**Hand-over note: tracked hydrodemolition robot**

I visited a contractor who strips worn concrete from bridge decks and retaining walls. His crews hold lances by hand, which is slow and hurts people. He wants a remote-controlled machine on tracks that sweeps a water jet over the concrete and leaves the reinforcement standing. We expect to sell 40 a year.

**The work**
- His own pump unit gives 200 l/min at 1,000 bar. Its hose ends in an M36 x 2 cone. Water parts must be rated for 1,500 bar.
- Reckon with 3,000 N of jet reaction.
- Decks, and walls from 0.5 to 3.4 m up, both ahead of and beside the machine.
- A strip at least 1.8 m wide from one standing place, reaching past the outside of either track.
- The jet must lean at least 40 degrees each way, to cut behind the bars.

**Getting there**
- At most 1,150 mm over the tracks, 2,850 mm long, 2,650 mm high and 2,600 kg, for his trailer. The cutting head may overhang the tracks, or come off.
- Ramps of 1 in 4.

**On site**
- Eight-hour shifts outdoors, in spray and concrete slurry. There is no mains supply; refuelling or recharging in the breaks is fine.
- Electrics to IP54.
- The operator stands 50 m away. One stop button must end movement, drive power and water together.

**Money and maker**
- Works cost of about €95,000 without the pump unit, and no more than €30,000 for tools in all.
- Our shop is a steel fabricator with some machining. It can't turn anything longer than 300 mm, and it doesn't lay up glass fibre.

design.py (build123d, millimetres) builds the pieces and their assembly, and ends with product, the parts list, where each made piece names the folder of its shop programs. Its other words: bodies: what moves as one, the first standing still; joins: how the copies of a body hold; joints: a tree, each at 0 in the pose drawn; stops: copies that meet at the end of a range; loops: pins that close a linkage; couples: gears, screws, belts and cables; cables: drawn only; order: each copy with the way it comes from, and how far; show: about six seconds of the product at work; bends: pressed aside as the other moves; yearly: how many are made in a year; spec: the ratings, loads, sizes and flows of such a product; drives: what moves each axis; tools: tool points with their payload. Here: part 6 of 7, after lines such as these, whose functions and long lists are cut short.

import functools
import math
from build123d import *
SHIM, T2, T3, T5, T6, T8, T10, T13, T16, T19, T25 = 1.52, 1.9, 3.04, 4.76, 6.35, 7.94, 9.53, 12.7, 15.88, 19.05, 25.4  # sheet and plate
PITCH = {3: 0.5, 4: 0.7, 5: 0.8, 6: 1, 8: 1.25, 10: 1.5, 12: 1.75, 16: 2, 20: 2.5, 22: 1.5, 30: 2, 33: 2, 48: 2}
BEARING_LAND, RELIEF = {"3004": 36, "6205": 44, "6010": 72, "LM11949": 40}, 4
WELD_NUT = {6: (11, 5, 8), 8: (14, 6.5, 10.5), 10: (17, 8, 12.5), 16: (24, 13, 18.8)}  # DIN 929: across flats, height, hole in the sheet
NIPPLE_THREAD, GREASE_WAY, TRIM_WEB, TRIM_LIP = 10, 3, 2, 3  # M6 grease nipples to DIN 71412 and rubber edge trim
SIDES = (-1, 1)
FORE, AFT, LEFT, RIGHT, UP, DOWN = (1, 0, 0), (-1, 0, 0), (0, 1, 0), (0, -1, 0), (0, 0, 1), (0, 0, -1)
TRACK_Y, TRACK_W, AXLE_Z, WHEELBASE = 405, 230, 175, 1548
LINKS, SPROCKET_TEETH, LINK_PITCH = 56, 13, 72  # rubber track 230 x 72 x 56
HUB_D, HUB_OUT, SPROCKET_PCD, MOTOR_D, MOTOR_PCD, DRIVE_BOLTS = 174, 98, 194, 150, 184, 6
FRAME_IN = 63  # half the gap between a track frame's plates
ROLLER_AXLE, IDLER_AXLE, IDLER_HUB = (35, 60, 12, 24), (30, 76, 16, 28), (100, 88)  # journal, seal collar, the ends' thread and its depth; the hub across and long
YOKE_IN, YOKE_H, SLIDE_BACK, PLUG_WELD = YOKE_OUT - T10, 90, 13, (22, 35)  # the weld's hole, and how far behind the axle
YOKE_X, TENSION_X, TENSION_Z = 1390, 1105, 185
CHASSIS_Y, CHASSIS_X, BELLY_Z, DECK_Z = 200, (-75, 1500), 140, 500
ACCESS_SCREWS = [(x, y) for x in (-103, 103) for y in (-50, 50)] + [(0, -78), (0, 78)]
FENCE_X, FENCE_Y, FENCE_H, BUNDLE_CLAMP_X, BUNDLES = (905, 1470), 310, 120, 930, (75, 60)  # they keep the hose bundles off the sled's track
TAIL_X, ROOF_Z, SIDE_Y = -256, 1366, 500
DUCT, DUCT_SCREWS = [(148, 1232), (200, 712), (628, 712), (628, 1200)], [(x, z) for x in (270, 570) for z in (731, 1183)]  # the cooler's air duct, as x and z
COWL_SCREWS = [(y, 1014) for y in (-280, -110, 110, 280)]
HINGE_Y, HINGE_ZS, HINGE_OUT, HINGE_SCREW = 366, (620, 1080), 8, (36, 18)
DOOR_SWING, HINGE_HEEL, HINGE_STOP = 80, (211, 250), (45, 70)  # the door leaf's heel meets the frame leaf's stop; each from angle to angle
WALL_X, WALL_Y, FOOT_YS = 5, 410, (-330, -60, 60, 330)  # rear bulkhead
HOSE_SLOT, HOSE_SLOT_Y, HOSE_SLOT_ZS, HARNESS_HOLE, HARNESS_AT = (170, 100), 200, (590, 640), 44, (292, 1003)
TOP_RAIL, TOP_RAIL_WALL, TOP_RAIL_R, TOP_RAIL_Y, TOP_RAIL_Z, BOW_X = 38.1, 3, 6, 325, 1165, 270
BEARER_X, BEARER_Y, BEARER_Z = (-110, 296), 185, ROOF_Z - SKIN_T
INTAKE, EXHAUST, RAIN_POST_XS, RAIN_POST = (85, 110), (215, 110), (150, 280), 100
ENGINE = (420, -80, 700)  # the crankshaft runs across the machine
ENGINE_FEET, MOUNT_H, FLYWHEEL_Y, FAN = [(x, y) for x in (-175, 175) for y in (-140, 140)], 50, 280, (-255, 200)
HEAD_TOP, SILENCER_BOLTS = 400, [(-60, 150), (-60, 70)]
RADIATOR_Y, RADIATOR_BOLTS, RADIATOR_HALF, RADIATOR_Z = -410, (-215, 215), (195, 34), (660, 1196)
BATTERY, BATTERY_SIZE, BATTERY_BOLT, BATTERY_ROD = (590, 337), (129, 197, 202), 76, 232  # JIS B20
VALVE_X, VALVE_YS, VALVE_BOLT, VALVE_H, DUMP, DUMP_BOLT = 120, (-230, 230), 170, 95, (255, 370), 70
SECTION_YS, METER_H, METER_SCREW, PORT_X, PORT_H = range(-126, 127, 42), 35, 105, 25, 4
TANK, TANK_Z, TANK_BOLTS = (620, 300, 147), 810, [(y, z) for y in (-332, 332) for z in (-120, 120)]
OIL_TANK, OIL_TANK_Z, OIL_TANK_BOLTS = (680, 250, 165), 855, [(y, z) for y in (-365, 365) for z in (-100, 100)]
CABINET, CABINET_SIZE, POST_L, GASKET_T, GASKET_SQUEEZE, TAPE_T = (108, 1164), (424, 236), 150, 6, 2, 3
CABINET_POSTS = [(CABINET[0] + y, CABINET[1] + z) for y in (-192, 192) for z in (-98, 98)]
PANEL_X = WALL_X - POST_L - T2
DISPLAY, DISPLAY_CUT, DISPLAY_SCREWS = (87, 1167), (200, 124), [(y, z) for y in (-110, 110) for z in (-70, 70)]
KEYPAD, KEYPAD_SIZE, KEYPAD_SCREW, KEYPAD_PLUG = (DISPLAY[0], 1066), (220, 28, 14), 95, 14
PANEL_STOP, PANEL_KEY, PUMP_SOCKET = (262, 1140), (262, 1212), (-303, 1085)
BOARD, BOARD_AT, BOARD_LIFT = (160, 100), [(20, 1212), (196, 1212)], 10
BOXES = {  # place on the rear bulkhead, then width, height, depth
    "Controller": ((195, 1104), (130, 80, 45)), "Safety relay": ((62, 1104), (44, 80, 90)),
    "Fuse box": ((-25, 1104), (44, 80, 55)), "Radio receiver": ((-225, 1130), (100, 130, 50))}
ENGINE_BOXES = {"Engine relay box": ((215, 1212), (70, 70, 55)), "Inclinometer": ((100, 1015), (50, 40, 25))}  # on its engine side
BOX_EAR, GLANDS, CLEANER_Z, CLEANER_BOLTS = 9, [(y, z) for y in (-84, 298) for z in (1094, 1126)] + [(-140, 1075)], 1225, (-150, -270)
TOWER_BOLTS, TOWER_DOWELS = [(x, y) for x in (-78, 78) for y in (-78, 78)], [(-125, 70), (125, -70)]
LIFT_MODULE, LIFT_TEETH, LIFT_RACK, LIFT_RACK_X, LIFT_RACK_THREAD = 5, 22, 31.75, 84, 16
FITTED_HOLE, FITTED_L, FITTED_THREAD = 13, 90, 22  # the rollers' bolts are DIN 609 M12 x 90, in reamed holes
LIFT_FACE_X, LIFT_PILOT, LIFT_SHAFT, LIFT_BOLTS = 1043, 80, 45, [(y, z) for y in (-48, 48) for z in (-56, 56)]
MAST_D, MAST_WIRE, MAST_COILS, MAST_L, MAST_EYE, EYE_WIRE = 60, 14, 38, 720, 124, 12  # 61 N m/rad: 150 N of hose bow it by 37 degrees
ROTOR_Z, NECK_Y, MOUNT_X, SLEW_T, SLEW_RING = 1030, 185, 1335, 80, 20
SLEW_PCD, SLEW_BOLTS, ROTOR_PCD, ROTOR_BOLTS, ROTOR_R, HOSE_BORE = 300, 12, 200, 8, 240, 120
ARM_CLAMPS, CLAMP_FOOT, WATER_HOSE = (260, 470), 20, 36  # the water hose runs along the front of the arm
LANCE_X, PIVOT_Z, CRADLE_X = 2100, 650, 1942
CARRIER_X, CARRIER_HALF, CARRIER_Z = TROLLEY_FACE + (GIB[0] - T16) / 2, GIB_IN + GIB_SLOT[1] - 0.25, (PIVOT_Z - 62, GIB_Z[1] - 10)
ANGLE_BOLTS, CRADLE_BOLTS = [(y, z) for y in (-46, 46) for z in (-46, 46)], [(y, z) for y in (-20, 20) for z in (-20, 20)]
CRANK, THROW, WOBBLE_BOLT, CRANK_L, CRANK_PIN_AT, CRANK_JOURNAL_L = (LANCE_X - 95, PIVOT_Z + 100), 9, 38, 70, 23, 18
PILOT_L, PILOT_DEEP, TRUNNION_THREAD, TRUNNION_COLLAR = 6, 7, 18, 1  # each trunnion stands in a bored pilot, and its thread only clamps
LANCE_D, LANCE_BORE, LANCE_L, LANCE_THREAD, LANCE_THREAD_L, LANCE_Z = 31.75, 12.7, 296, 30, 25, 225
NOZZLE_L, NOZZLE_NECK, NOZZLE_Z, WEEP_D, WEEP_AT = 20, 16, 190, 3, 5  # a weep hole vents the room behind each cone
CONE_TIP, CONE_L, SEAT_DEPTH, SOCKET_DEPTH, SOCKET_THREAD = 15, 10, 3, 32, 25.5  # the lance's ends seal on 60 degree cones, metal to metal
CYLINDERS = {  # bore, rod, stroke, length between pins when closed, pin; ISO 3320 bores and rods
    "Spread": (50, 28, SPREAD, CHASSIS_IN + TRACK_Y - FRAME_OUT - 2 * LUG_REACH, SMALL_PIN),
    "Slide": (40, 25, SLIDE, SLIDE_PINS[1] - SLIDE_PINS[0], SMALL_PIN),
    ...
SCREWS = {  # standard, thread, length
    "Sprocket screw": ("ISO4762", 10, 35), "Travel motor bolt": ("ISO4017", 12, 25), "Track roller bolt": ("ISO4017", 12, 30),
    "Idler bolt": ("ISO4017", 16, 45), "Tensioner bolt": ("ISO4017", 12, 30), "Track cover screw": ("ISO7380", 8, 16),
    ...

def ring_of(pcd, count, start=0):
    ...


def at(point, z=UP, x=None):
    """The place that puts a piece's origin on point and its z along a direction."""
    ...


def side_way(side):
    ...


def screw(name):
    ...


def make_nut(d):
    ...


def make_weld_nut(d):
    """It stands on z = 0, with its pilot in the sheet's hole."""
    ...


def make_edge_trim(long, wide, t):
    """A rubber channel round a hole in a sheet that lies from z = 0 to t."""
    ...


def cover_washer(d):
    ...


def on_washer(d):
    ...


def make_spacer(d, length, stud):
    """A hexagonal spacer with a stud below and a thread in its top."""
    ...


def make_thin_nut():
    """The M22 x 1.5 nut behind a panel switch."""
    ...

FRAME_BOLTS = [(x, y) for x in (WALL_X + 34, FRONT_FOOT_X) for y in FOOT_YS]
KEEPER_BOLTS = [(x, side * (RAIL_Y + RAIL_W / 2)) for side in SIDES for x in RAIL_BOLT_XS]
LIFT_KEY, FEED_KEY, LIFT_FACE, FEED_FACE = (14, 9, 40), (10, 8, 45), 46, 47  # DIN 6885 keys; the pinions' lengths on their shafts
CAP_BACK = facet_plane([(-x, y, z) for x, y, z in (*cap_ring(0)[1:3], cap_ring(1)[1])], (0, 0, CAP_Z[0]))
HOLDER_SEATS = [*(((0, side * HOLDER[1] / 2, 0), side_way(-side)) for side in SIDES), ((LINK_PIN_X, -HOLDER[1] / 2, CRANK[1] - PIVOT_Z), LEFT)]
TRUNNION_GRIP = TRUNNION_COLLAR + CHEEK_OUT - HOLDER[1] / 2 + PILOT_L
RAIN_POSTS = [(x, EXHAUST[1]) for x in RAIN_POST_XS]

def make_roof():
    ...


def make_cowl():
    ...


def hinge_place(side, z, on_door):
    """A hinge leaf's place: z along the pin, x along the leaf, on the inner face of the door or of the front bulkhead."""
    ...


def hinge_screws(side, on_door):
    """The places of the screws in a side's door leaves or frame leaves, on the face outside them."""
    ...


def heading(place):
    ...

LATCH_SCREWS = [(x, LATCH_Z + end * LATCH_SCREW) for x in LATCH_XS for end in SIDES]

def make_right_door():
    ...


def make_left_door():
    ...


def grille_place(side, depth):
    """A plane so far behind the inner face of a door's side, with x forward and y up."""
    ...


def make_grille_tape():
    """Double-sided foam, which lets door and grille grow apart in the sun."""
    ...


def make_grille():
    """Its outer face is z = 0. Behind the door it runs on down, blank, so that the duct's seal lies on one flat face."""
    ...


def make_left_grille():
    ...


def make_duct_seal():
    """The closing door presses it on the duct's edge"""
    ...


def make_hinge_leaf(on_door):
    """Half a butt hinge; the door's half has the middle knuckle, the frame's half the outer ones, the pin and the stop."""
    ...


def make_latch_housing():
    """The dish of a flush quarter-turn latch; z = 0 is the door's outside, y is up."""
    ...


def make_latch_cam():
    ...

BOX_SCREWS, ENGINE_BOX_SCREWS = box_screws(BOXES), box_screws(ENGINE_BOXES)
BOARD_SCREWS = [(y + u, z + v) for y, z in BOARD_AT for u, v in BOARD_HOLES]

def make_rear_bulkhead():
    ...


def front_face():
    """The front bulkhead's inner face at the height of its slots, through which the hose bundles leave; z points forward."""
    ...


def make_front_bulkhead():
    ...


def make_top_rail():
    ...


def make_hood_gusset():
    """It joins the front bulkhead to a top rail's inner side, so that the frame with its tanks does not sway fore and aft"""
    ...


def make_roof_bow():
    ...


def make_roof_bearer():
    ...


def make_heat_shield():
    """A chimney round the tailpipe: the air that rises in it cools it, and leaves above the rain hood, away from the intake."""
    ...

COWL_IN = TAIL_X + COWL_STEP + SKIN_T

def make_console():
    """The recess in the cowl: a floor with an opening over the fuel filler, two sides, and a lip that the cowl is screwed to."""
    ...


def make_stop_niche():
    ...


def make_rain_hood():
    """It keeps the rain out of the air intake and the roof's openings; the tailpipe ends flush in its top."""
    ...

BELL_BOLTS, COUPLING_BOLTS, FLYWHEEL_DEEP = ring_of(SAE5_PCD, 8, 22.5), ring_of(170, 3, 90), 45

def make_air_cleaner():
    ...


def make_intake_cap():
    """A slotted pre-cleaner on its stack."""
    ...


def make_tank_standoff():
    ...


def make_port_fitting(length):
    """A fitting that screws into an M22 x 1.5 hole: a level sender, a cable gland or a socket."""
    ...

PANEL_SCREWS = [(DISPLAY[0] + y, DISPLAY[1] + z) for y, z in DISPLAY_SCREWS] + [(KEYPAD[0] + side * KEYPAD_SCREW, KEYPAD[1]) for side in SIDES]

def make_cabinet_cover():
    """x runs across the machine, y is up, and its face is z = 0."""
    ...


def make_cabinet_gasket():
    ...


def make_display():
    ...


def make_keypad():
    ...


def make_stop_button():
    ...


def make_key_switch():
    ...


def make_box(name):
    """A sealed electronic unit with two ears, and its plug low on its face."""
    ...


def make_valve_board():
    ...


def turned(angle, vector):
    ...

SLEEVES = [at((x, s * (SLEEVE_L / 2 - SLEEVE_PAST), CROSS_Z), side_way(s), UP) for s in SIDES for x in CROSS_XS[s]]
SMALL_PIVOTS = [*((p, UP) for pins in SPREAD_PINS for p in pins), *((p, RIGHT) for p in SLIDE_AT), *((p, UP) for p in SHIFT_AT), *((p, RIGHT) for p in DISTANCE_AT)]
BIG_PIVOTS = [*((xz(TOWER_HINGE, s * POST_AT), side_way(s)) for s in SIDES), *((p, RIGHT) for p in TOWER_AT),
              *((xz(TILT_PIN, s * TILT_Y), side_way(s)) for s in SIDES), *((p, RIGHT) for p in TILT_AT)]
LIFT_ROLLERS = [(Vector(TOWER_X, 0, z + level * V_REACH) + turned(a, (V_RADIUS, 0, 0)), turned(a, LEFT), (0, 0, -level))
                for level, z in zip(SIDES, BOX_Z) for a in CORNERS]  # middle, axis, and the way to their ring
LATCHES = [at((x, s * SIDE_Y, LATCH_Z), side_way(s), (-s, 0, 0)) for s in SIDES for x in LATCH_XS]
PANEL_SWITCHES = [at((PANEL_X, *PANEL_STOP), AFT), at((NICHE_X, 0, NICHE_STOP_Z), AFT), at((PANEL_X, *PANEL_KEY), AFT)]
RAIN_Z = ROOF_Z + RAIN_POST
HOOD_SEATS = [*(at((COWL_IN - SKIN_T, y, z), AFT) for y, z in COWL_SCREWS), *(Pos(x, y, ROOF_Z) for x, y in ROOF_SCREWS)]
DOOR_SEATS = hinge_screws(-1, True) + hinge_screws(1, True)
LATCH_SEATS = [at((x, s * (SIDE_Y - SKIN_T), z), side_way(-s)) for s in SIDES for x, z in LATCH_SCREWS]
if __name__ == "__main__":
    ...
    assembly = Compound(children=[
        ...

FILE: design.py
        *[at((WALL_X + T5, y, TANK_Z + z), FORE, UP) * make_weld_nut(10) for y, z in TANK_BOLTS],  # Tank nut
        *[at((WALL_X + T5, y, OIL_TANK_Z + z), FORE) * make_tank_standoff() for y, z in OIL_TANK_BOLTS],  # Tank standoff
        Pos(WALL_X + T5, 0, CLEANER_Z) * make_air_cleaner(),  # Air cleaner-1
        *[at((WALL_X, y, CLEANER_Z), AFT) * screw("Cleaner bolt") for y in CLEANER_BOLTS],  # Cleaner bolt
        Pos(*INTAKE, CLEANER_Z + 95) * make_intake_cap(),  # Intake cap-1
        # hood frame and controls
        make_rear_bulkhead(),  # Rear bulkhead-1
        make_front_bulkhead(),  # Front bulkhead-1
        *[Pos(x, y, DECK_Z + T5) * screw("Frame bolt") for x, y in FRAME_BOLTS],  # Frame bolt
        *[at((WALL_X, s * HOSE_SLOT_Y, HOSE_SLOT_ZS[0]), FORE, LEFT) * make_edge_trim(*HOSE_SLOT, T5) for s in SIDES],  # Slot trim
        *[front_face().location * Pos(s * HOSE_SLOT_Y, 0, 0) * make_edge_trim(*HOSE_SLOT, T5) for s in SIDES],  # Slot trim
        at((WALL_X, *HARNESS_AT), FORE) * make_edge_trim(HARNESS_HOLE, HARNESS_HOLE, T5),  # Harness trim-1
        *[at((WALL_X + T5, y, z), FORE, LEFT) * make_weld_nut(8) for y, z in CABINET_POSTS],  # Cabinet nut
        *[Pos(0, s * TOP_RAIL_Y, TOP_RAIL_Z) * make_top_rail() for s in SIDES],  # Top rail
        *[Pos(0, s * (TOP_RAIL_Y - (TOP_RAIL + T5) / 2), 0) * make_hood_gusset() for s in SIDES],  # Hood gusset
        Pos(BOW_X, 0, 0) * make_roof_bow(),  # Roof bow-1
        Pos(0, 0, BEARER_Z) * make_roof_bearer(),  # Roof bearer-1
        Pos(*EXHAUST, RAIN_Z - 2) * make_heat_shield(),  # Heat shield-1
        make_console(),  # Console-1
        *[at((COWL_IN + T3, y, z), FORE) * make_weld_nut(6) for y, z in COWL_SCREWS],  # Console nut
        make_stop_niche(),  # Stop niche-1
        *[at((WALL_X, y, z), AFT) * make_spacer(8, POST_L, 12) for y, z in CABINET_POSTS],  # Long spacer
        Pos(WALL_X, *CABINET) * make_cabinet_gasket(),  # Cabinet gasket-1
        at((PANEL_X, *CABINET), FORE, LEFT) * make_cabinet_cover(),  # Cabinet cover-1
        *[at((PANEL_X, y, z), AFT) * screw("Cabinet screw") for y, z in CABINET_POSTS],  # Cabinet screw
        Pos(PANEL_X, *DISPLAY) * make_display(),  # Display-1
        Pos(PANEL_X, *KEYPAD) * make_keypad(),  # Keypad-1
        *[at((PANEL_X + T2, y, z), FORE) * screw("Display screw") for y, z in PANEL_SCREWS],  # Display screw
        *[place * make_stop_button() for place in PANEL_SWITCHES[:2]],  # Emergency stop button
        PANEL_SWITCHES[2] * make_key_switch(),  # Key switch-1
        *[place * at((0, 0, -T2), DOWN) * make_thin_nut() for place in PANEL_SWITCHES],  # Switch nut
        Pos(WALL_X, *BOXES["Controller"][0]) * make_box("Controller"),  # Controller-1
        Pos(WALL_X, *BOXES["Safety relay"][0]) * make_box("Safety relay"),  # Safety relay-1
        Pos(WALL_X, *BOXES["Fuse box"][0]) * make_box("Fuse box"),  # Fuse box-1

        Pos(WALL_X, *BOXES["Radio receiver"][0]) * make_box("Radio receiver"),  # Radio receiver-1
        *[at((WALL_X - 4, y, z), AFT) * screw("Box screw") for y, z in BOX_SCREWS],  # Box screw
        at((WALL_X + T5, *ENGINE_BOXES["Engine relay box"][0]), UP, AFT) * make_box("Engine relay box"),  # Engine relay box-1
        at((WALL_X + T5, *ENGINE_BOXES["Inclinometer"][0]), UP, AFT) * make_box("Inclinometer"),  # Inclinometer-1
        *[at((WALL_X + T5 + 4, y, z), FORE) * screw("Box screw") for y, z in ENGINE_BOX_SCREWS],  # Box screw
        *[at((WALL_X, y, z), AFT) * make_spacer(3, BOARD_LIFT, 5) for y, z in BOARD_SCREWS],  # Board spacer
        *[at((WALL_X - BOARD_LIFT, y, z), AFT, RIGHT) * make_valve_board() for y, z in BOARD_AT],  # Valve board
        *[at((WALL_X - BOARD_LIFT - 1.6, y, z), AFT) * screw("Board screw") for y, z in BOARD_SCREWS],  # Board screw
        *[at((WALL_X + T5, y, z), FORE) * make_port_fitting(16) for y, z in GLANDS],  # Cable gland
        at((WALL_X, *PUMP_SOCKET), AFT, UP) * make_port_fitting(24),  # Pump socket-1
        # covers
        make_cowl(),  # Cowl-1
        make_roof(),  # Roof-1
        make_right_door(),  # Right door-1
        make_left_door(),  # Left door-1
        *[grille_place(s, TAPE_T / 2) * make_grille_tape() for s in SIDES],  # Grille tape
        grille_place(-1, TAPE_T) * make_grille(),  # Grille-1
        grille_place(1, TAPE_T) * make_left_grille(),  # Left grille-1
        grille_place(-1, TAPE_T + T2) * make_duct_seal(),  # Duct seal-1
        *[place * cover_washer(6) for place in HOOD_SEATS + DOOR_SEATS],  # Hood washer
        *[place * on_washer(6) * screw("Hood screw") for place in HOOD_SEATS],  # Hood screw
        *[place * on_washer(6) * screw("Door screw") for place in DOOR_SEATS],  # Door screw
        *[place * screw("Hinge screw") for s in SIDES for place in hinge_screws(s, False)],  # Hinge screw
        *[hinge_place(s, z, False) * make_hinge_leaf(False) for s in SIDES for z in HINGE_ZS],  # Frame leaf
        *[hinge_place(s, z, True) * make_hinge_leaf(True) for s in SIDES for z in HINGE_ZS],  # Door leaf
        *[place * make_latch_housing() for place in LATCHES],  # Latch housing
        *[place * make_latch_cam() for place in LATCHES],  # Latch cam
        *[at((x, s * (SIDE_Y + 3), z), side_way(s)) * screw("Latch screw") for s in SIDES for x, z in LATCH_SCREWS],  # Latch screw
        *[place * cover_washer(4) for place in LATCH_SEATS],  # Latch washer
        *[place * on_washer(4) * make_nut(4) for place in LATCH_SEATS],  # Latch nut
        *[Pos(x, y, ROOF_Z) * make_spacer(8, RAIN_POST, 14) for x, y in RAIN_POSTS],  # Rain hood spacer
        Pos(0, EXHAUST[1], RAIN_Z) * make_rain_hood(),  # Rain hood-1
        *[Pos(x, y, RAIN_Z + T2) * screw("Rain hood screw") for x, y in RAIN_POSTS],  # Rain hood screw
    ])


# ================================================================ the product
YEARLY, JET_REACTION = 40, 3000
S355, S235, STAINLESS, ALLOY = "structural steel S355", "mild steel S235", "stainless steel 304", "alloy steel 42CrMo4"
GREY, DARK, PALE, RED, BLACK, ZINC = "#7d8384 paint", "#4a4e50 paint", "#d3dce0 paint", "#ea3d4b paint", "#1d1f20 paint", "zinc steel"
MADE = [  # material, finish, pieces
    (S355, DARK, ["Right chassis side", "Left chassis side", "Cross plate", "Keel", "Belly pan", "Tail plate", "Nose plate", "Sleeve", "Outrigger", "Fender outrigger", "Latch keeper", "Hose fence", "Chassis hatch", "Sled keeper",
                  "Bracket plate", "Wing tab", "Right inner plate", "Left inner plate", "Track outer plate", "Track top plate", "Track bulkhead", "Motor guard", "Tie lug", "Cover boss", "Yoke cheek", "Idler slide",
                  "Yoke back", "Cylinder lug", "Slide lug", "Sled plate", "Sled rib", "Sled lug", "Hinge ear", "Cylinder stand", "Tower rest", "Carriage ring", "Roller lug", "Lift hatch",
                  "Lift drive bracket", "Mast shelf", "Neck rib", "Slew mount", "Rotor plate", "Rotor rib", "Rotor ear", "Tilt base ear", "Roof bow", "Roof bearer", "Top rail", "Hood gusset", "Battery bar"]),
    (S355, GREY, ["Tilt rod ear", "Tilt cheek", "Guide plate", "Guide claw", "Bell plate"]),
    (S355, PALE, ["Tower foot", "Tower hinge lug", "Base post", "Base lattice", "Base rack lattice", "Cylinder web", "Top flange", "Bottom flange", "Section post",
                  "Section lattice", "Section rack lattice", "Lift stop", "Lifting eye"]),
    (S355, BLACK, ["Bracket rib", "Hose arm", "Hose arm flange", "Hose arm head"]),
    (S355, ZINC, ["Pinion washer", "Roller ring", "Sled rail"]),
    (S355, "chrome", ["Cross tube"]),
    (S235, GREY, ["Deck", "Fender", "Track cover", "Tank pan", "Tank back", "Oil tank pan", "Oil tank back", "Filler neck", "Tank boss", "Outlet boss"]),
    (S235, DARK, ["Carriage shell", "Cap foot", "Battery tray", "Rear bulkhead", "Front bulkhead", "Tank standoff", "Console", "Stop niche"]),
    (S235, "#b4b9ba paint", ["Bracket bar", "Wing cap", "Cabinet cover", "Heat shield"]),
    (S235, "steel", ["Tank baffle", "Dip pipe"]),
    ("aluminium 5052-H32", BLACK, ["Grille", "Left grille", "Cooler duct"]),
    (STAINLESS, STAINLESS, ["Upper beam tube", "Lower beam tube", "Beam spacer", "Rail ledge", "Guide bar", "Beam end", "Beam gusset", "Shroud arm", "Ear washer", "Shroud rear wall",
                            "Shroud front wall", "Shroud end", "Long strip", "End strip", "Trolley plate", "Bridge post", "Roller bridge", "Cradle back", "Cradle cheek", "Oscillator bracket", "Crank bracket", "Link",
                            "Lance holder", "Lance saddle", "Lance carrier", "Trolley lug", "Carrier lug", "Rain hood", "Beam lug", "Bed shim", "Wear strip", "Keeper shim"]),
    (ALLOY, ZINC, ["Cylinder pin", "Pivot pin", "Eccentric sleeve", "Crank", "Lift pinion", "Feed pinion", "Guide roller"]),
    ("stainless steel 420", "stainless steel 420", ["Feed rack", "Trunnion", "Lance tube", "Lance coupling", "Nozzle nut"]),
    ("steel C45", ZINC, ["Base rack", "Lift rack"]),
    ("hardened shaft steel", "chrome", ["Round rail"]),
    ("wear steel 450 HB", DARK, ["Sprocket", "Wear plate"]),
    ("phosphor bronze", "phosphor bronze", ["Pivot bush", "Sleeve bush", "Gib"]),
    ("acetal (POM)", "black plastic", ["Shoe"]),
    ("rubber EPDM", "#55585a rubber", ["Long skirt", "End skirt", "Slot lip", "Sled wiper"]),
    ("foam", "black rubber", ["Cabinet gasket", "Grille tape", "Duct seal"]),
    ("ASA", RED, ["Roof", "Right door", "Left door"]),
    ("ASA", GREY, ["Cowl"]),
    ("ASA", "#b9b8bd paint", ["Carriage cap"]),
    ("FR4", "green", ["Valve board"])]


def thread(d, start, way, length, male=False):
    return {"male": male, "d": d, "pitch": PITCH[d], "from": list(start), "to": list(Vector(start) + Vector(way) * length)}


def unit(name, grams, finish="black paint", threads=(), material="steel"):
    return {"bought": name, "grams": grams, "finish": finish, "material": material, "threads": list(threads)}


def cylinder_unit(name, barrel_grams, rod_grams, extra=""):
    bore_d, rod, stroke = CYLINDERS[name][:3]
    sold_as = f"hydraulic cylinder {bore_d}/{rod} x {stroke}, 200 bar, with wiper{extra} and load-holding valve"
    return {f"{name} barrel": unit(sold_as, barrel_grams), f"{name} rod": unit(sold_as, rod_grams, "chrome")}


def spacer_unit(d, length, stud, grams):
    return unit(f"hexagon spacer M{d} x {length}, male-female", grams, ZINC, [thread(d, (0, 0, 0), DOWN, stud, True), thread(d, (0, 0, length), DOWN, 2.4 * d)])


def axle_unit(name, grams, size, length):
    return unit(name, grams, DARK, [thread(size[2], (0, 0, end * length / 2), (0, 0, -end), size[3]) for end in SIDES])


def weld_nut_unit(d, grams):
    return unit(f"hexagon weld nut DIN 929 M{d}", grams, DARK, [thread(d, (0, 0, -0.8), UP, WELD_NUT[d][1] + 0.8)])


TRAVEL_DRIVE = "hydraulic travel motor with planetary gearbox 42:1, output 1500 N m, face seals and spring brake 60 N m"
LIFT_DRIVE = "hydraulic orbital motor with right-angle planetary gearbox 30:1, output 600 N m, counterbalance valve and spring brake 40 N m"
TRACK_ROLLER = "track roller 110 x 120 for 230 x 72 rubber track, bronze bushes, oil filled, metal face seals"
TRACK_IDLER = "track idler 260 for 230 x 72 rubber track, two taper roller bearings 30206, oil filled, metal face seals"
SLEW_DRIVE = "enclosed worm slewing drive 61:1 with four-point bearing, hydraulic orbital motor and holding valve, output 6000 N m, holding 38000 N m"
FEED_MOTOR, OSCILLATOR_MOTOR = "hydraulic orbital motor 80 cm3, SAE A, shaft 32, 150 N m, with counterbalance valve and spring brake 100 N m", "hydraulic orbital motor 32 cm3, 50 N m"
ANGLE_DRIVE, HINGE, LATCH = "hydraulic helical rotary actuator, 100 degrees, 380 N m, with load-holding and cross-port relief valves", f"stainless butt hinge 60 x 96, with a stop at {DOOR_SWING} degrees", "flush quarter-turn compression latch"
DOUBLE_ROW = "double-row angular-contact ball bearing 3004-2RS, 20 x 42 x 16"
PORT_THREAD, SWITCH_THREAD = [thread(22, (0, 0, 0), DOWN, 10, True)], [thread(22, (0, 0, 0), DOWN, 40, True)]
LEAF_THREADS = [thread(6, (HINGE_SCREW[0], HINGE_OUT, end * HINGE_SCREW[1]), LEFT, 5) for end in SIDES]
IN_THE_SPRAY = {"Claw screw", "Rail screw", "Gib screw", "Feed rack screw", "Feed motor screw", "Pinion bolt", "Angle drive bolt", "Cradle bolt", "Oscillator screw",
                "Lance clamp bolt", "Ear bolt", "Shroud bolt", "Hose arm bolt", "Inlet bolt", "Restraint bolt"}  # stainless, class 80, as are all button heads
# Screws in tapped metal, away from plastics, are set with medium thread lock, which is no piece here
BOUGHT = {
    **{name: {"bought": f"{standard} M{d}x{length}", "finish": STAINLESS if standard == "ISO7380" or name in IN_THE_SPRAY else ZINC} for name, (standard, d, length) in SCREWS.items()},
    **{name: {"bought": sold_as, "finish": ZINC} for sold_as, names in {
        "ISO7040 M20": ["Pivot nut"], "ISO7040 M16": ["Cylinder pin nut"], "ISO7040 M12": ["Lift roller nut"], "ISO7040 M8": ["Battery nut"],
        f"ROD M8x{BATTERY_ROD}": ["Battery rod"], "ISO7089 M20": ["Pivot washer"]}.items() for name in names},
    **{name: {"bought": sold_as, "finish": STAINLESS} for sold_as, names in {
        "ISO7040 M6": ["Skirt nut", "Lip nut"], "ISO10511 M4": ["Latch nut"], "ISO7040 M12": ["Trolley roller nut"], "ISO7089 M16": ["Restraint washer"]}.items() for name in names},
    **{name: {"bought": sold_as} for sold_as, names in {  # all ball bearings have two rubber seals
        "BEARING 6205": ["Crank inner ring", "Crank outer ring"],
        "ISO2338 12x32": ["Tower dowel"], "ISO2338 10x20": ["Lift rack dowel"], "ISO2338 6x40": ["Crank pin"]}.items() for name in names},
    "Guide roller bearing": unit("sealed taper roller bearing LM11949L / LM11910, 19.05 x 45.24 x 15.49, greased, lip seal on its outer side", 130, "steel"),
    **{f"{name} {ring} ring": unit(DOUBLE_ROW, grams, "steel") for name in ("Trunnion", "Link") for ring, grams in (("inner", 32), ("outer", 58))},
    **{f"Journal {ring} ring": unit("ball bearing 6010-2RS C3, 50 x 80 x 16", grams, "steel") for ring, grams in (("inner", 100), ("outer", 160))},
    **{f"{name} roller bolt": unit(f"fitted bolt DIN 609 M12 x {FITTED_L}", 105, finish, [thread(12, (0, 0, -FITTED_L), UP, FITTED_THREAD, True)])
       for name, finish in (("Lift", ZINC), ("Trolley", STAINLESS))},
    "Console nut": weld_nut_unit(6, 3), "Hatch nut": weld_nut_unit(8, 6), "Cabinet nut": weld_nut_unit(8, 6), "Mount nut": weld_nut_unit(10, 10), "Tank nut": weld_nut_unit(10, 10),
    "Keeper nut": weld_nut_unit(16, 29),
    "Grease nipple": unit("grease nipple DIN 71412 A, M6, long thread", 4, ZINC, [thread(6, (0, 0, 0), DOWN, NIPPLE_THREAD, True)]),
    "Sleeve wiper": unit("cased wiper ring 88.9 x 100 x 8", 35, "black rubber", material="rubber NBR"),
    **{f"{name} trim": unit("rubber edge trim, cut to length", grams, "black rubber", material="rubber EPDM")
       for name, grams in (("Chassis", 12), ("Deck", 11), ("Slot", 17), ("Harness", 5))},
    **{name: unit(f"hose clamp DIN 3015, {d} mm, on its weld plate", grams)
       for name, d, grams in (("Hose clamp", WATER_HOSE, 260), ("Right bundle clamp", BUNDLES[0], 620), ("Left bundle clamp", BUNDLES[1], 480))},
    **cylinder_unit("Spread", 3300, 2100, ", position sensor 12 V"), **cylinder_unit("Slide", 2100, 1400), **cylinder_unit("Tower", 9500, 12000, ", pressure limiter 25 bar in the feed of the piston side"),
    **cylinder_unit("Tilt", 4600, 3400, ", relief valve 140 bar on the piston side"), **cylinder_unit("Shift", 7000, 7600, ", relief valve 100 bar on the piston side"), **cylinder_unit("Distance", 1100, 550, ", relief valve 120 bar on the piston side"),
    "Rubber track": unit(f"rubber track {TRACK_W} x {LINK_PITCH} x {LINKS}, with steel cords and cores", 82000, "#5c5b58 rubber", material="rubber"),
    "Travel motor": unit(TRAVEL_DRIVE, 20000, DARK, [thread(12, (x, y, -FRAME_IN), UP, 18) for x, y in ring_of(MOTOR_PCD, DRIVE_BOLTS)]),
    "Travel hub": unit(TRAVEL_DRIVE, 16000, GREY, [thread(10, (x, y, -T19 / 2), DOWN, 18) for x, y in ring_of(SPROCKET_PCD, DRIVE_BOLTS)]),
    "Track roller": unit(TRACK_ROLLER, 3900, DARK), "Track roller axle": axle_unit(TRACK_ROLLER, 1250, ROLLER_AXLE, 2 * FRAME_IN),
    "Idler": unit(TRACK_IDLER, 13500, DARK), "Idler axle": axle_unit(TRACK_IDLER, 1250, IDLER_AXLE, 2 * YOKE_IN),
    "Track tensioner": unit("track adjuster: grease cylinder with caged recoil spring", 6500,
                            threads=[thread(12, (0, 0, 0), UP, 22), thread(12, (0, 0, YOKE_X - TENSION_X - T13), DOWN, 22)]),
    "Lift drive": unit(LIFT_DRIVE, 21000, threads=[thread(10, (0, y, z), AFT, 18) for y, z in LIFT_BOLTS]),
    "Lift shaft": unit(LIFT_DRIVE, 2200, "steel", [thread(8, (0, 0, LIFT_FACE), DOWN, 20)]),
    "Lift key": unit("parallel key DIN 6885 A 14 x 9 x 40", 37, "steel"), "Feed key": unit("parallel key DIN 6885 A 10 x 8 x 45", 27, "steel"),
    "Slew housing": unit(SLEW_DRIVE, 36000, DARK),
    "Slew ring": unit(SLEW_DRIVE, 24000, DARK, [thread(16, (SLEW_T + SLEW_RING, y, z), AFT, 28) for y, z in ring_of(ROTOR_PCD, ROTOR_BOLTS)]),
    **dict.fromkeys(("Right hose mast", "Left hose mast"), unit(f"coil spring hose mast {MAST_D} x {MAST_L}, wire {MAST_WIRE}, with hose eye, on a tapped socket", 11200, "#d9dcd2 paint", [thread(16, (0, 0, 0), UP, 30)])),
    "Hose manifold": unit("hydraulic manifold block, 16 ports G3/8", 4800, "#4c4450 paint"),
    "Feed motor": unit(FEED_MOTOR, 8500), "Feed shaft": unit(FEED_MOTOR, 1000, "steel", [thread(8, (0, 0, FEED_FACE), DOWN, 20)]),
    "Angle drive": unit(ANGLE_DRIVE, 5500, threads=[thread(10, (0, y, z), AFT, 18) for y, z in ANGLE_BOLTS]),
    "Angle flange": unit(ANGLE_DRIVE, 3500, "steel", [thread(10, (CRADLE_X - CARRIER_X, y, z), AFT, 18) for y, z in CRADLE_BOLTS]),
    "Oscillator motor": unit(OSCILLATOR_MOTOR, 2100), "Oscillator shaft": unit(OSCILLATOR_MOTOR, 120, "steel"),
    "Nozzle": unit("ceramic water nozzle 3.2 mm, 1500 bar", 70, STAINLESS, material=STAINLESS),
    "Lance swivel": unit("high-pressure hose swivel M30 x 2, 1500 bar", 520, STAINLESS, [thread(30, (0, 0, -SOCKET_DEPTH), UP, SOCKET_THREAD)], STAINLESS),
    "Water inlet": unit("flanged bulkhead coupling M36 x 2 cone, 1500 bar", 740, STAINLESS, material=STAINLESS),
    "Switch nut": unit("thin nut M22 x 1.5", 15, ZINC, [thread(22, (0, 0, 0), UP, 6)]),
    "Buffer": unit("rubber buffer 30 x 20 with M8 stud", 25, "black rubber", [thread(8, (0, 0, 0), DOWN, 10, True)], "rubber"),
    "Engine": unit("three-cylinder diesel engine 18.5 kW at 3000 rpm, SAE 5, with starter, glow plugs, fuel solenoid and alternator 12 V 60 A", 112000, "#33507a paint",
                   [*(thread(10, (x, FLYWHEEL_Y, z), RIGHT, 20) for x, z in BELL_BOLTS), *(thread(8, (x, FLYWHEEL_Y - FLYWHEEL_DEEP, z), RIGHT, 20) for x, z in COUPLING_BOLTS),
                    *(thread(8, (x, y, HEAD_TOP), DOWN, 20) for x, y in SILENCER_BOLTS)], "cast iron"),
    "Engine mount": unit("rubber engine mount 64 x 50, M10", 300, "black rubber", [thread(10, (0, 0, 0), DOWN, 18, True), thread(10, (0, 0, MOUNT_H), DOWN, 18)]),
    "Pump coupling": unit("flywheel coupling for a 7/8 inch splined shaft", 1900),
    "Oil pump": unit("load-sensing piston pump 18 cm3, 45 l/min, 200 bar, SAE B", 14000, threads=[thread(22, (0, 150, 62), DOWN, 18)], material="cast iron"),
    "Pressure filter": unit("oil pressure filter 10 um, 250 bar", 2200, threads=PORT_THREAD), "Return filter": unit("oil return filter 25 um with blockage switch", 1100, threads=PORT_THREAD),
    "Silencer": unit("insulated exhaust silencer with drain and lagged tailpipe", 6000, STAINLESS, material=STAINLESS),
    "Radiator": unit("radiator and oil cooler with fan shroud", 17000, threads=[thread(6, (x - ENGINE[0], -RADIATOR_HALF[1], z - DECK_Z), LEFT, 12) for x, z in DUCT_SCREWS],
                     material="aluminium 3003-H14"),
    "Air cleaner": unit("dry air cleaner", 1800, "black plastic", [thread(48, (INTAKE[0] - WALL_X - T5, INTAKE[1], 95), DOWN, 30), *(thread(8, (0, y, 0), FORE, 16) for y in CLEANER_BOLTS)], "PA6-GF30"),
    "Intake cap": unit("air intake pre-cleaner", 300, "#e4e4e0 plastic", [thread(48, (0, 0, 0), DOWN, 20, True)], "PA6-GF30"),
    "Valve bank": unit("load-sensing proportional valve bank, 7 sections with shuttle valves and adjustable pressure limiters, 14 coils 12 V 10 W", 19000, threads=[thread(8, (0, side * METER_SCREW, VALVE_H), DOWN, 20) for side in SIDES], material="cast iron"),
    "Flow meter block": unit("block of 7 gear flow meters with two-phase pulse encoders and a pressure sensor 12 V", 3500, "aluminium", material="aluminium 6061-T6"),
    "Dump valve": unit("solenoid shut-off and dump valve 12 V 20 W, 60 l/min, with relief valve 220 bar", 3800),
    "Engine relay box": unit("engine relay box 12 V: start relay 40 A, timed glow relay 40 A, fuel solenoid relay", 300, "black plastic", material="PA6-GF30"),
    "Inclinometer": unit("two-axis inclinometer 12 V 1 W, CAN, IP67", 90, "black plastic", material="PA6-GF30"),
    "Battery": unit("starter battery JIS B20, 12 V 38 Ah", 10000, "black plastic", material="PP"),
    "Terminal fuse": unit("battery post clamp with fuses 12 V, 300 A, 2 x 80 A and 40 A", 160, "red plastic", material="PA6-GF30"),
    "Battery isolator": unit("battery post clamp with isolator knob 12 V, 250 A, 750 A in starting", 180, "black plastic", material="PA6-GF30"),
    "Pump socket": unit("sealed socket M22 x 1.5 for the water pump's stop line, IP67", 40, "black plastic", PORT_THREAD, "PA6"),
    "Filler cap": unit("breather filler cap M48 x 2", 60, "black plastic", [thread(48, (0, 0, 0), DOWN, 16)], "PA6-GF30"),
    "Level sender": unit("fuel level sender M22 x 1.5", 90, ZINC, PORT_THREAD), "Tank cock": unit("tank cock M33 x 2, bore 25", 240, ZINC, [thread(33, (0, 0, 0), DOWN, 16, True)]),
    "Suction cock": unit("angle tank cock M33 x 2, bore 25", 420, ZINC, [thread(33, (0, 0, 0), DOWN, 16, True)]), "Hose nipple": unit("hose nipple M22 x 1.5", 60, ZINC, PORT_THREAD),
    "Drain plug": unit("magnetic drain plug M22 x 1.5", 65, ZINC, PORT_THREAD), "Sight glass": unit("oil level sight glass M22 x 1.5", 45, "brass", PORT_THREAD, "brass C360"),
    "Cable gland": unit("cable gland M22 x 1.5, IP68", 20, "black plastic", PORT_THREAD, "PA6"),
    "Controller": unit("sealed mobile controller 12 V 6 W with CAN", 450, "black plastic", material="PA6-GF30"),
    "Safety relay": unit("two-channel safety relay 12 V, contacts 16 A", 250, "yellow plastic", material="PA6-GF30"),
    "Fuse box": unit("fuse box 12 V, 6 ways", 150, "black plastic", material="PA6-GF30"),
    "Radio receiver": unit("radio remote receiver 12 V 3 W, CAN, 300 m", 600, "black plastic", material="PA6-GF30"),
    "Display": unit("operator display 7 inch, 12 V 8 W, CAN, IP66", 1100, "#2c3034 plastic", [thread(5, (0, y, z), AFT, 10) for y, z in DISPLAY_SCREWS], "PA6-GF30"),
    "Keypad": unit("keypad, 8 keys, 12 V 1 W, CAN, IP67", 150, "#e4e4e0 plastic", [thread(5, (0, side * KEYPAD_SCREW, 0), AFT, 10) for side in SIDES], "PA6-GF30"),
    "Emergency stop button": unit("emergency stop button 22 mm, two break contacts", 70, "red plastic", SWITCH_THREAD, "PA6"),
    "Key switch": unit("key switch 22 mm, off, on and start", 70, "black plastic", SWITCH_THREAD, "PA6"),
    "Long spacer": spacer_unit(8, POST_L, 12, 165), "Rain hood spacer": spacer_unit(8, RAIN_POST, 14, 110), "Board spacer": spacer_unit(3, BOARD_LIFT, 5, 2),
    **{f"{name} washer": unit(f"large washer ISO 7093 M{d}", grams, STAINLESS, material=STAINLESS) for name, d, grams in (("Latch", 4, 1), ("Hood", 6, 3), ("Wiper", 6, 3), ("Cap", 8, 6))},
    "Frame leaf": unit(HINGE, 130, STAINLESS, LEAF_THREADS, STAINLESS), "Door leaf": unit(HINGE, 120, STAINLESS, LEAF_THREADS, STAINLESS),
    "Latch housing": unit(LATCH, 50, "black plastic", material="PA6-GF30"), "Latch cam": unit(LATCH, 60, "black paint")}

PLANNED_THREADS = {
    "Lance tube": [thread(30, (0, 0, end * (LANCE_L / 2 - CONE_L)), (0, 0, -end), LANCE_THREAD_L, True) for end in SIDES],
    "Lance coupling": [thread(30, (0, 0, end * (SEAT_DEPTH + SOCKET_DEPTH)), (0, 0, -end), SOCKET_THREAD) for end in SIDES],
    "Nozzle nut": [thread(30, (0, 0, LANCE_Z - NOZZLE_Z + SOCKET_DEPTH), DOWN, SOCKET_THREAD)],
    "Trunnion": [thread(16, (0, 0, -TRUNNION_GRIP - RELIEF), DOWN, TRUNNION_THREAD - RELIEF, True)],
    "Crank": [thread(16, (THROW, 0, CRANK_L - PILOT_DEEP), DOWN, TRUNNION_THREAD)],
    "Lance holder": [thread(16, Vector(start) + Vector(way) * PILOT_DEEP, way, TRUNNION_THREAD) for start, way in HOLDER_SEATS]}
PIECES = {**{name: {"folder": name.lower().replace(" ", "_"), "material": material, "finish": finish} for material, finish, names in MADE for name in names}, **BOUGHT}
for name, threads in PLANNED_THREADS.items():
    PIECES[name]["threads"] = threads

# ---------------------------------------------------------------- order of assembly, which also says what joins each copy and what it moves with
BODIES, JOINS = {"chassis": []}, []


def n(piece, first, last=None):
    return [f"{piece}-{k}" for k in range(first, (last or first) + 1)]


def batch(piece, size, k):
    """The k-th lot of so many copies."""
    return n(piece, size * k + 1, size * (k + 1))


def put(body, copies, way=None, travel=400, **joins):
    """One step. body may name one body for each copy; way is a direction or a list of moves; weld=[...] and the like name what the copies are joined to."""
    copies = [copies] if isinstance(copies, str) else copies
    for k, copy in enumerate(copies):
        BODIES.setdefault(body if isinstance(body, str) else body[k], []).append(copy)
        JOINS.extend([copy, other, kind] for kind, others in joins.items() for other in others)
    return {"put": copies, **coming(way, travel)}


def coming(way, travel):
    return {} if way is None else {"path": [list(move) for move in way]} if isinstance(way, list) else {"from": list(way), "travel": travel}


def fasten(body, copies, way):
    """Screws, which need their own length of room."""
    copies = [copies] if isinstance(copies, str) else copies
    return put(body, copies, way, SCREWS[copies[0].rpartition("-")[0]][2] + 3)


def group(name, steps, way, travel=900):
    """What is built aside, and then put in as one."""
    return [{"group": name, "steps": steps}, {"put": ["@" + name], **coming(way, travel)}]


def back(way):
    return tuple(-Vector(way))


def ram(name, k=1):
    return [f"{name} barrel-{k}", f"{name} rod-{k}"]


def ram_bodies(name):
    return [f"{name} barrel", f"{name} rod"]


def pinned(body, pivots, k, pin_way=None, nut_way=None):
    """A pivot's pin, washer and nut."""
    axis = pivots[k][1]
    if pivots is SMALL_PIVOTS:
        return [put(body, n("Cylinder pin", k + 1), pin_way or axis, 90), put(body, n("Cylinder pin nut", k + 1), nut_way or back(axis), 28)]
    return [put(body, n("Pivot pin", k + 1), axis, 95), put(body, n("Pivot washer", k + 1), back(axis), 35), put(body, n("Pivot nut", k + 1), back(axis), 33),
            put(body, n("Grease nipple", len(SLEEVES) + k + 1), axis, 15)]


def guide_roller(body, k, axis, way):
    """A V roller with its bearings, on its sleeve."""
    wheel, (first, second), ring = f"Guide roller-{k + 1}", batch("Guide roller bearing", 2, k), n("Roller ring", k + 1)
    return group(f"guide roller {k + 1}", [put(body, wheel), put(body, first, back(axis), 40, press=[wheel]), put(body, second, axis, 40, press=[wheel]),
                                           put(body, n("Eccentric sleeve", k + 1), axis, 60), put(body, ring, back(axis), 20)], way, 130)


def hatch_steps(k, way):
    return [put("chassis", n("Chassis hatch", k + 1), way), put("chassis", batch("Chassis hatch screw", len(ACCESS_SCREWS), k), way)]


UNDER_SILL = [[(0, side * 300, 0), (0, 0, -62), (0, side * 400, 0)] for side in SIDES]


def chassis_steps():
    b, sides, crosses = "chassis", ["Right chassis side-1", "Left chassis side-1"], n("Cross plate", 1, 2)
    steps = [put(b, sides[0]), put(b, crosses, LEFT, weld=sides[:1]), put(b, "Keel-1", UP, weld=crosses)]
    for k, side in enumerate(SIDES):
        steps += [put(b, sides[1], LEFT, weld=crosses)] if k else []
        steps += [put(b, batch("Sleeve", 2, k), side_way(side), weld=[sides[k], "Keel-1"])]
    steps += [put(b, batch("Cylinder lug", 2, 2 * k), UP, weld=[sides[1 - k]]) for k in range(2)]
    steps += [put(b, "Tail plate-1", AFT, weld=sides), put(b, "Nose plate-1", FORE, weld=sides),
              put(b, "Belly pan-1", DOWN, weld=sides)]
    for k, side in enumerate(SIDES):
        ribs = batch("Outrigger", 2, k) + batch("Fender outrigger", 2, k)
        steps += [put(b, ribs, side_way(side), weld=[sides[k]]), put(b, n("Fender", k + 1), side_way(side), weld=ribs[2:])]
    deck = [put(b, "Deck-1", weld=[*sides, "Tail plate-1", "Nose plate-1", *n("Outrigger", 1, 4), *n("Fender outrigger", 1, 4)]), put(b, n("Slide lug", 1, 2) + n("Mount nut", 1, 4) + n("Keeper nut", 1, len(KEEPER_BOLTS)), DOWN, weld=["Deck-1"]),
            put(b, n("Hose fence", 1, 2) + n("Latch keeper", 1, 4) + n("Wing tab", 1, 2) + ["Battery tray-1"], UP, weld=["Deck-1"]),
            put(b, "Right bundle clamp-1", RIGHT, weld=["Hose fence-1"]), put(b, "Left bundle clamp-1", LEFT, weld=["Hose fence-2"])]
    steps += group("deck", deck, UP)
    steps += [put(b, n("Sleeve bush", k + 1), side_way(SIDES[k // 4] * SIDES[k % 2]), 500, press=n("Sleeve", k // 2 + 1)) for k in range(8)]
    steps += [put(b, n("Sleeve wiper", k + 1), side_way(SIDES[k // 4] * SIDES[k % 2]), 500, press=n("Sleeve", k // 2 + 1)) for k in range(8)]
    return steps + [put(b, n("Grease nipple", 1, len(SLEEVES)), UP, 15), put(b, "Chassis trim-1", RIGHT, 20), put(b, "Chassis trim-2", LEFT, 20),
                    put(b, n("Chassis trim", 3, 4), AFT, 20), put(b, "Deck trim-1", UP, 20),
                    put(ram_bodies("slide"), ram("Slide"), FORE, 1200), *pinned(b, SMALL_PIVOTS, 4, *UNDER_SILL),
                    *[step for k, side in enumerate(SIDES) for step in hatch_steps(k, [(0, side * 200, 0), (0, 0, -400)])]]


def track_steps(k):
    side, name = SIDES[k], ("right", "left")[k]
    b, out, inward, inner = f"{name} track", side_way(side), side_way(-side), f"{name.capitalize()} inner plate-1"
    (outer, top, wall, back_plate, idler, shaft), rings = (f"{piece}-{k + 1}" for piece in ("Track outer plate", "Track top plate", "Track bulkhead", "Yoke back", "Idler", "Idler axle")), range(2 * k + 1, 2 * k + 3)
    yoke = [put(b, back_plate), put(b, batch("Yoke cheek", 2, k), FORE, weld=[back_plate]), *[put(b, n("Idler slide", j), side_way(end), weld=n("Yoke cheek", j)) for j, end in zip(rings, SIDES)],
            put(b, n("Track tensioner", k + 1), AFT), fasten(b, n("Tensioner bolt", 2 * k + 1), FORE), put([b, f"{name} idler"], [shaft, idler], FORE),
            *[fasten(b, n("Idler bolt", j), side_way(end)) for j, end in zip(rings, SIDES)]]
    drive = [put([b, f"{name} sprocket"], n("Travel motor", k + 1) + n("Travel hub", k + 1)), put(f"{name} sprocket", n("Sprocket", k + 1), out),
             fasten(f"{name} sprocket", batch("Sprocket screw", DRIVE_BOLTS, k), out)]
    steps = [put(b, outer), put(b, batch("Cover boss", 3, k), out, weld=[outer]), put(b, batch("Cross tube", 2, k), inward, weld=[outer]), put(b, top, UP, weld=[outer]),
             put(b, wall, DOWN, weld=[outer, top]), put(b, inner, inward, 900, weld=[top, wall, *batch("Cross tube", 2, k)]),
             put(b, batch("Cylinder lug", 2, 2 * k + 1) + n("Motor guard", k + 1), inward, weld=[inner]), put(b, n("Tie lug", k + 1), AFT, weld=n("Motor guard", k + 1)),
             *group(f"{name} idler yoke", yoke, FORE), fasten(b, n("Tensioner bolt", 2 * k + 2), AFT)]
    steps += [put(b, n("Track roller axle", j + 1) + n("Track roller", j + 1), DOWN, 130) for j in range(4 * k, 4 * k + 4)]
    steps += [fasten(b, batch("Track roller bolt", 8, k)[j::2], side_way(end)) for j, end in enumerate(SIDES)]
    steps += [*group(f"{name} travel drive", drive, out), fasten(b, batch("Travel motor bolt", DRIVE_BOLTS, k), inward)]
    return [put(ram_bodies(f"{name} spread"), ram("Spread", k + 1), out, 600), *pinned("chassis", SMALL_PIVOTS, 2 * k, nut_way=[(0, 0, -300)]), *group(f"{name} track unit", steps, out),
            *pinned(b, SMALL_PIVOTS, 2 * k + 1, [(0, 0, 150), (0, side * 500, 0)]), *hatch_steps(k + 2, DOWN)]


def belt_steps(k):
    b, out = ("right track", "left track")[k], side_way(SIDES[k])
    return [{**put(b, n("Rubber track", k + 1)), "in_place": "wound"}, put(b, n("Track cover", k + 1), out), fasten(b, batch("Track cover screw", 3, k), out)]


def power_steps():
    b, wall = "chassis", "Rear bulkhead-1"
    engine = [put(b, "Engine-1"), put(b, "Pump coupling-1", LEFT), fasten(b, n("Coupling screw", 1, 3), LEFT), put(b, "Bell plate-1", LEFT), fasten(b, n("Bell plate bolt", 1, 8), LEFT),
              put(b, "Oil pump-1", LEFT), fasten(b, n("Pump screw", 1, 2), LEFT), put(b, "Pressure filter-1", UP), put(b, "Silencer-1", UP), fasten(b, n("Silencer bolt", 1, 2), UP)]
    frame = [put(b, wall), put(b, n("Top rail", 1, 2) + n("Cabinet nut", 1, 4) + n("Tank nut", 1, 4) + n("Tank standoff", 1, 4), FORE, weld=[wall]),
             put(b, "Front bulkhead-1", FORE, weld=n("Top rail", 1, 2)), put(b, "Roof bow-1", UP, weld=n("Top rail", 1, 2)),
             *[put(b, n("Hood gusset", k), side_way(-side), 60, weld=["Front bulkhead-1", f"Top rail-{k}"]) for k, side in enumerate(SIDES, 1)],
             put(b, "Console-1", AFT, weld=[wall]), put(b, n("Console nut", 1, 4), FORE, 20, weld=["Console-1"]), put(b, "Stop niche-1", DOWN, weld=["Console-1"]), put(b, "Roof bearer-1", UP, weld=[wall, "Roof bow-1"]),
             put(b, "Heat shield-1", UP, weld=["Roof bearer-1"]), put(b, [f"{name}-1" for name in ENGINE_BOXES], FORE, 100), put(b, n("Box screw", 9, 12), [(14, 0, 0), (100, 0, -700)]),
             put(b, n("Slot trim", 1, 2) + ["Harness trim-1"], AFT, 20), put(b, n("Slot trim", 3, 4), tuple(front_face().z_dir), 20),
             put(b, n("Cable gland", 1, len(GLANDS)), [(25, 0, 0), (100, 0, -700)]), put(b, "Air cleaner-1", [(60, 0, 0), (0, 0, -900)]), fasten(b, n("Cleaner bolt", 1, 2), AFT)]
    for k, door in enumerate(("right door", "left door")):
        for j in (2 * k + 1, 2 * k + 2):
            frame += [put([b, door], n("Frame leaf", j) + n("Door leaf", j), side_way(SIDES[k]))]
        frame += [fasten(b, batch("Hinge screw", 4, k), heading(hinge_screws(SIDES[k], False)[0]))]
    steps = [put(b, n("Engine mount", 1, 4), UP), *group("power pack", engine, UP), fasten(b, n("Engine bolt", 1, 4), UP),
             put(b, "Radiator-1", [(0, -13, 0), (0, 0, 900)]), put(b, ["Dump valve-1", "Battery-1"], UP), fasten(b, n("Deck bolt", 5, 8), UP), put(b, ["Terminal fuse-1", "Battery isolator-1"], UP, clamp=["Battery-1"]),
             put(b, "Cooler duct-1", RIGHT), fasten(b, n("Duct screw", 1, len(DUCT_SCREWS)), RIGHT),
             put(b, n("Battery rod", 1, 2), UP), put(b, "Battery bar-1", UP), put(b, n("Battery nut", 1, 2), UP), put(b, n("Valve bank", 1, 2), UP), fasten(b, n("Deck bolt", 1, 4), UP),
             put(b, n("Flow meter block", 1, 2), UP), fasten(b, n("Meter screw", 1, 4), UP), *group("hood frame", frame, UP, 1000), fasten(b, n("Frame bolt", 1, 8), UP)]
    shell = ["Tank pan-1"]
    fuel = [put(b, shell), put(b, ["Filler neck-1", "Tank boss-1"], UP, weld=shell), put(b, ["Outlet boss-1", "Tank boss-2"], RIGHT, weld=shell), put(b, "Tank back-1", FORE, weld=shell),
            put(b, ["Filler cap-1", "Level sender-1"], UP), put(b, ["Tank cock-1", "Hose nipple-1"], RIGHT)]
    shell = ["Oil tank pan-1"]
    oil = [put(b, shell), put(b, ["Tank baffle-1", *n("Dip pipe", 1, 2)], AFT, weld=shell), put(b, ["Filler neck-2", *n("Tank boss", 3, 4)], UP, weld=shell), put(b, "Tank boss-5", DOWN, weld=shell),
           put(b, ["Outlet boss-2", "Tank boss-6"], LEFT, weld=shell), put(b, "Oil tank back-1", AFT, weld=shell), put(b, ["Filler cap-2", "Return filter-1", "Hose nipple-2"], UP),
           put(b, "Drain plug-1", DOWN), put(b, ["Suction cock-1", "Sight glass-1"], LEFT)]
    bolts = [put(b, batch("Tank bolt", 2, k), [(SIDES[k // 2] * 23, 0, 0), (0, SIDES[k % 2] * 400, 0)]) for k in range(4)]
    return steps + [*group("fuel tank", fuel, LEFT, 1000), *bolts[:2], *group("oil tank", oil, [(8, 0, 0), (0, 1000, 0)]), *bolts[2:]]


def control_steps():
    b = "chassis"
    panel = [put(b, "Cabinet cover-1"), put(b, ["Display-1", "Keypad-1", "Emergency stop button-1", "Key switch-1"], AFT), fasten(b, n("Display screw", 1, 6), FORE),
             put(b, ["Switch nut-1", "Switch nut-3"], FORE)]
    return [put(b, n("Board spacer", 1, 8), AFT), put(b, n("Valve board", 1, 2), AFT), fasten(b, n("Board screw", 1, 8), AFT),
            put(b, [*(f"{name}-1" for name in BOXES), "Pump socket-1"], AFT), fasten(b, n("Box screw", 1, 8), AFT), put(b, n("Long spacer", 5, 8), AFT),
            put(b, "Cabinet gasket-1", AFT, glue=["Rear bulkhead-1"]), *group("operator panel", panel, AFT), fasten(b, n("Cabinet screw", 1, 4), AFT),
            put(b, "Emergency stop button-2", AFT), put(b, "Switch nut-2", FORE, 40)]

def tower_steps():
    b, plate, ribs = "sled", ["Sled plate-1"], n("Sled rib", 1, 2)
    sled = [put(b, plate), put(b, n("Sled lug", 1, 2), DOWN, weld=plate), put(b, ribs, UP, weld=plate), put(b, n("Hinge ear", 1, 4), UP, weld=plate + ribs[1:]),
            put(b, n("Cylinder stand", 1, 2) + n("Tower rest", 1, 2), UP, weld=plate + ribs),
            put(b, n("Shoe", 1, 2), RIGHT), put(b, n("Shoe", 3, 4), LEFT)]
    for k, way in enumerate((AFT, FORE)):
        sled += [put(b, batch("Sled wiper", 2, k), way, 20), *cover_screws(b, batch("Wiper washer", 2, k), batch("Wiper screw", 2, k), way)]
    steps = [put("chassis", n("Bed shim", 1, len(KEEPER_BOLTS)), UP), put("chassis", n("Wear strip", 1, 2), UP), put("chassis", n("Sled rail", 1, 2), UP), *group("sled", sled, UP),
             put("chassis", n("Keeper shim", 1, 2), UP), put("chassis", n("Sled keeper", 1, 2), UP), fasten("chassis", n("Keeper bolt", 1, len(KEEPER_BOLTS)), UP), *pinned(b, SMALL_PIVOTS, 5, *UNDER_SILL),
             put(ram_bodies("tower"), ram("Tower"), UP), *pinned(b, BIG_PIVOTS, 2)]
    b, sections = "tower", []
    for k, (kind, floor) in enumerate((("Base", "Tower foot-1"), ("Section", "Bottom flange-1"))):
        posts, faces, top = n(f"{kind} post", 1, 4), [f"{kind} rack lattice-1", *n(f"{kind} lattice", 1, 3)], n("Top flange", k + 1)
        frame = [put(b, floor), put(b, posts, UP, weld=[floor])]
        frame += [put(b, face, tuple(turned(90 * j, RIGHT)), weld=[floor, posts[j], posts[j - 1]]) for j, face in enumerate(faces)]
        if kind == "Base":
            frame += [put(b, n("Cylinder web", 1, 2), UP, weld=faces[1::2]), put(b, n("Tower hinge lug", 1, 2), DOWN, weld=[floor]), put(b, top, UP, weld=posts + faces)]
            frame += [put(b, n("Pivot bush", j + 1), side_way(SIDES[j]), 60, press=n("Tower hinge lug", j + 1)) for j in range(2)]
            frame += [put(b, n("Tower dowel", 1, 2), UP, press=top)]
        else:
            frame += [put(b, top, UP, weld=posts + faces)]
        sections.append(frame + [put(b, n("Lift rack dowel", k + 1), RIGHT, press=faces[:1]), put(b, ("Base rack-1", "Lift rack-1")[k], RIGHT),
                                 put(b, batch("Lift rack bolt", 4, k), [(0, 115, 0), (-LIFT_RACK_X, 0, 0), (0, 0, -1200)])])
    sections[0] += [put(b, "Lift stop-1", LEFT), put(b, n("Stop bolt", 1, 2), [(0, -135, 0), (0, 0, -300)])]
    return steps + [*group("tower base", sections[0], UP, 1200), *pinned("sled", BIG_PIVOTS, 0), *pinned("sled", BIG_PIVOTS, 1), *pinned(b, BIG_PIVOTS, 3), *carriage_steps(),
                    *group("tower section", sections[1], UP), *[put(b, n("Tower bolt", k + 1), [(0, 0, 45), (-x, -y, 0), (0, 0, 800)]) for k, (x, y) in enumerate(TOWER_BOLTS)],
                    put(b, "Lift stop-2", LEFT), put(b, n("Stop bolt", 3, 4), [(0, -135, 0), (0, 0, 300)])]


def carriage_steps():
    b, shells, rings = "carriage", n("Carriage shell", 1, 2), n("Carriage ring", 1, 2)
    box = [put(b, shells[0]), put(b, rings, AFT, 600, weld=shells[:1]), put(b, shells[1], AFT, weld=[shells[0], *rings]),
           *[put(b, batch("Hatch nut", 3, k), [(0, -SIDES[k // 2] * 200, 0), (0, 0, 600)], weld=[shells[(1, 0, 0, 1)[k]]]) for k in range(4)],
           put(b, batch("Roller lug", 8, 0), DOWN, weld=rings[:1]), put(b, batch("Roller lug", 8, 1), UP, weld=rings[1:]),
           put(b, n("Neck rib", 1, 2) + ["Mast shelf-1"], FORE, weld=shells[:1]), put(b, "Slew mount-1", FORE, weld=n("Neck rib", 1, 2))]
    for k, (_, axis, foot) in enumerate(LIFT_ROLLERS):
        box += [*guide_roller(b, k, axis, back(foot)), put(b, n("Lift roller bolt", k + 1), axis, FITTED_L + 3), put(b, n("Lift roller nut", k + 1), back(axis), 25)]
    g = "lift pinion"
    drive = [put(b, "Lift hatch-1"), put(b, "Lift drive bracket-1", LEFT, weld=["Lift hatch-1"]), put([b, g], ["Lift drive-1", "Lift shaft-1"], AFT), fasten(b, n("Lift drive bolt", 1, 4), FORE),
             put(g, "Lift key-1", UP, 30), put(g, "Lift pinion-1", FORE), put(g, "Pinion washer-1", FORE), fasten(g, "Pinion bolt-1", FORE)]
    rear = tuple(CAP_BACK.z_dir)
    cap = [put(b, "Carriage cap-1"), put(b, n("Cap foot", 1, 3), [(20, 0, 0), (0, 0, -200)]), *cover_screws(b, n("Cap washer", 5, 10), n("Cap screw", 5, 10), rear)]
    return [*group("carriage", box, UP, 1000), *group("lift drive", drive, RIGHT), fasten(b, n("Hatch bolt", 1, 6), RIGHT),
            put(b, "Lift hatch-2", LEFT), fasten(b, n("Hatch bolt", 7, 12), LEFT), put(b, n("Long spacer", 1, 4), UP),
            *group("cap", cap, UP, 600), put(b, n("Cap washer", 1, 4), UP, 20), fasten(b, n("Cap screw", 1, 4), UP), put(b, "Right hose mast-1", RIGHT), put(b, "Left hose mast-1", FORE), fasten(b, n("Mast bolt", 1, 2), DOWN),
            put(b, "Hose manifold-1", RIGHT), fasten(b, n("Manifold screw", 1, 2), RIGHT), put(b, "Hose manifold-2", LEFT), fasten(b, n("Manifold screw", 3, 4), LEFT)]
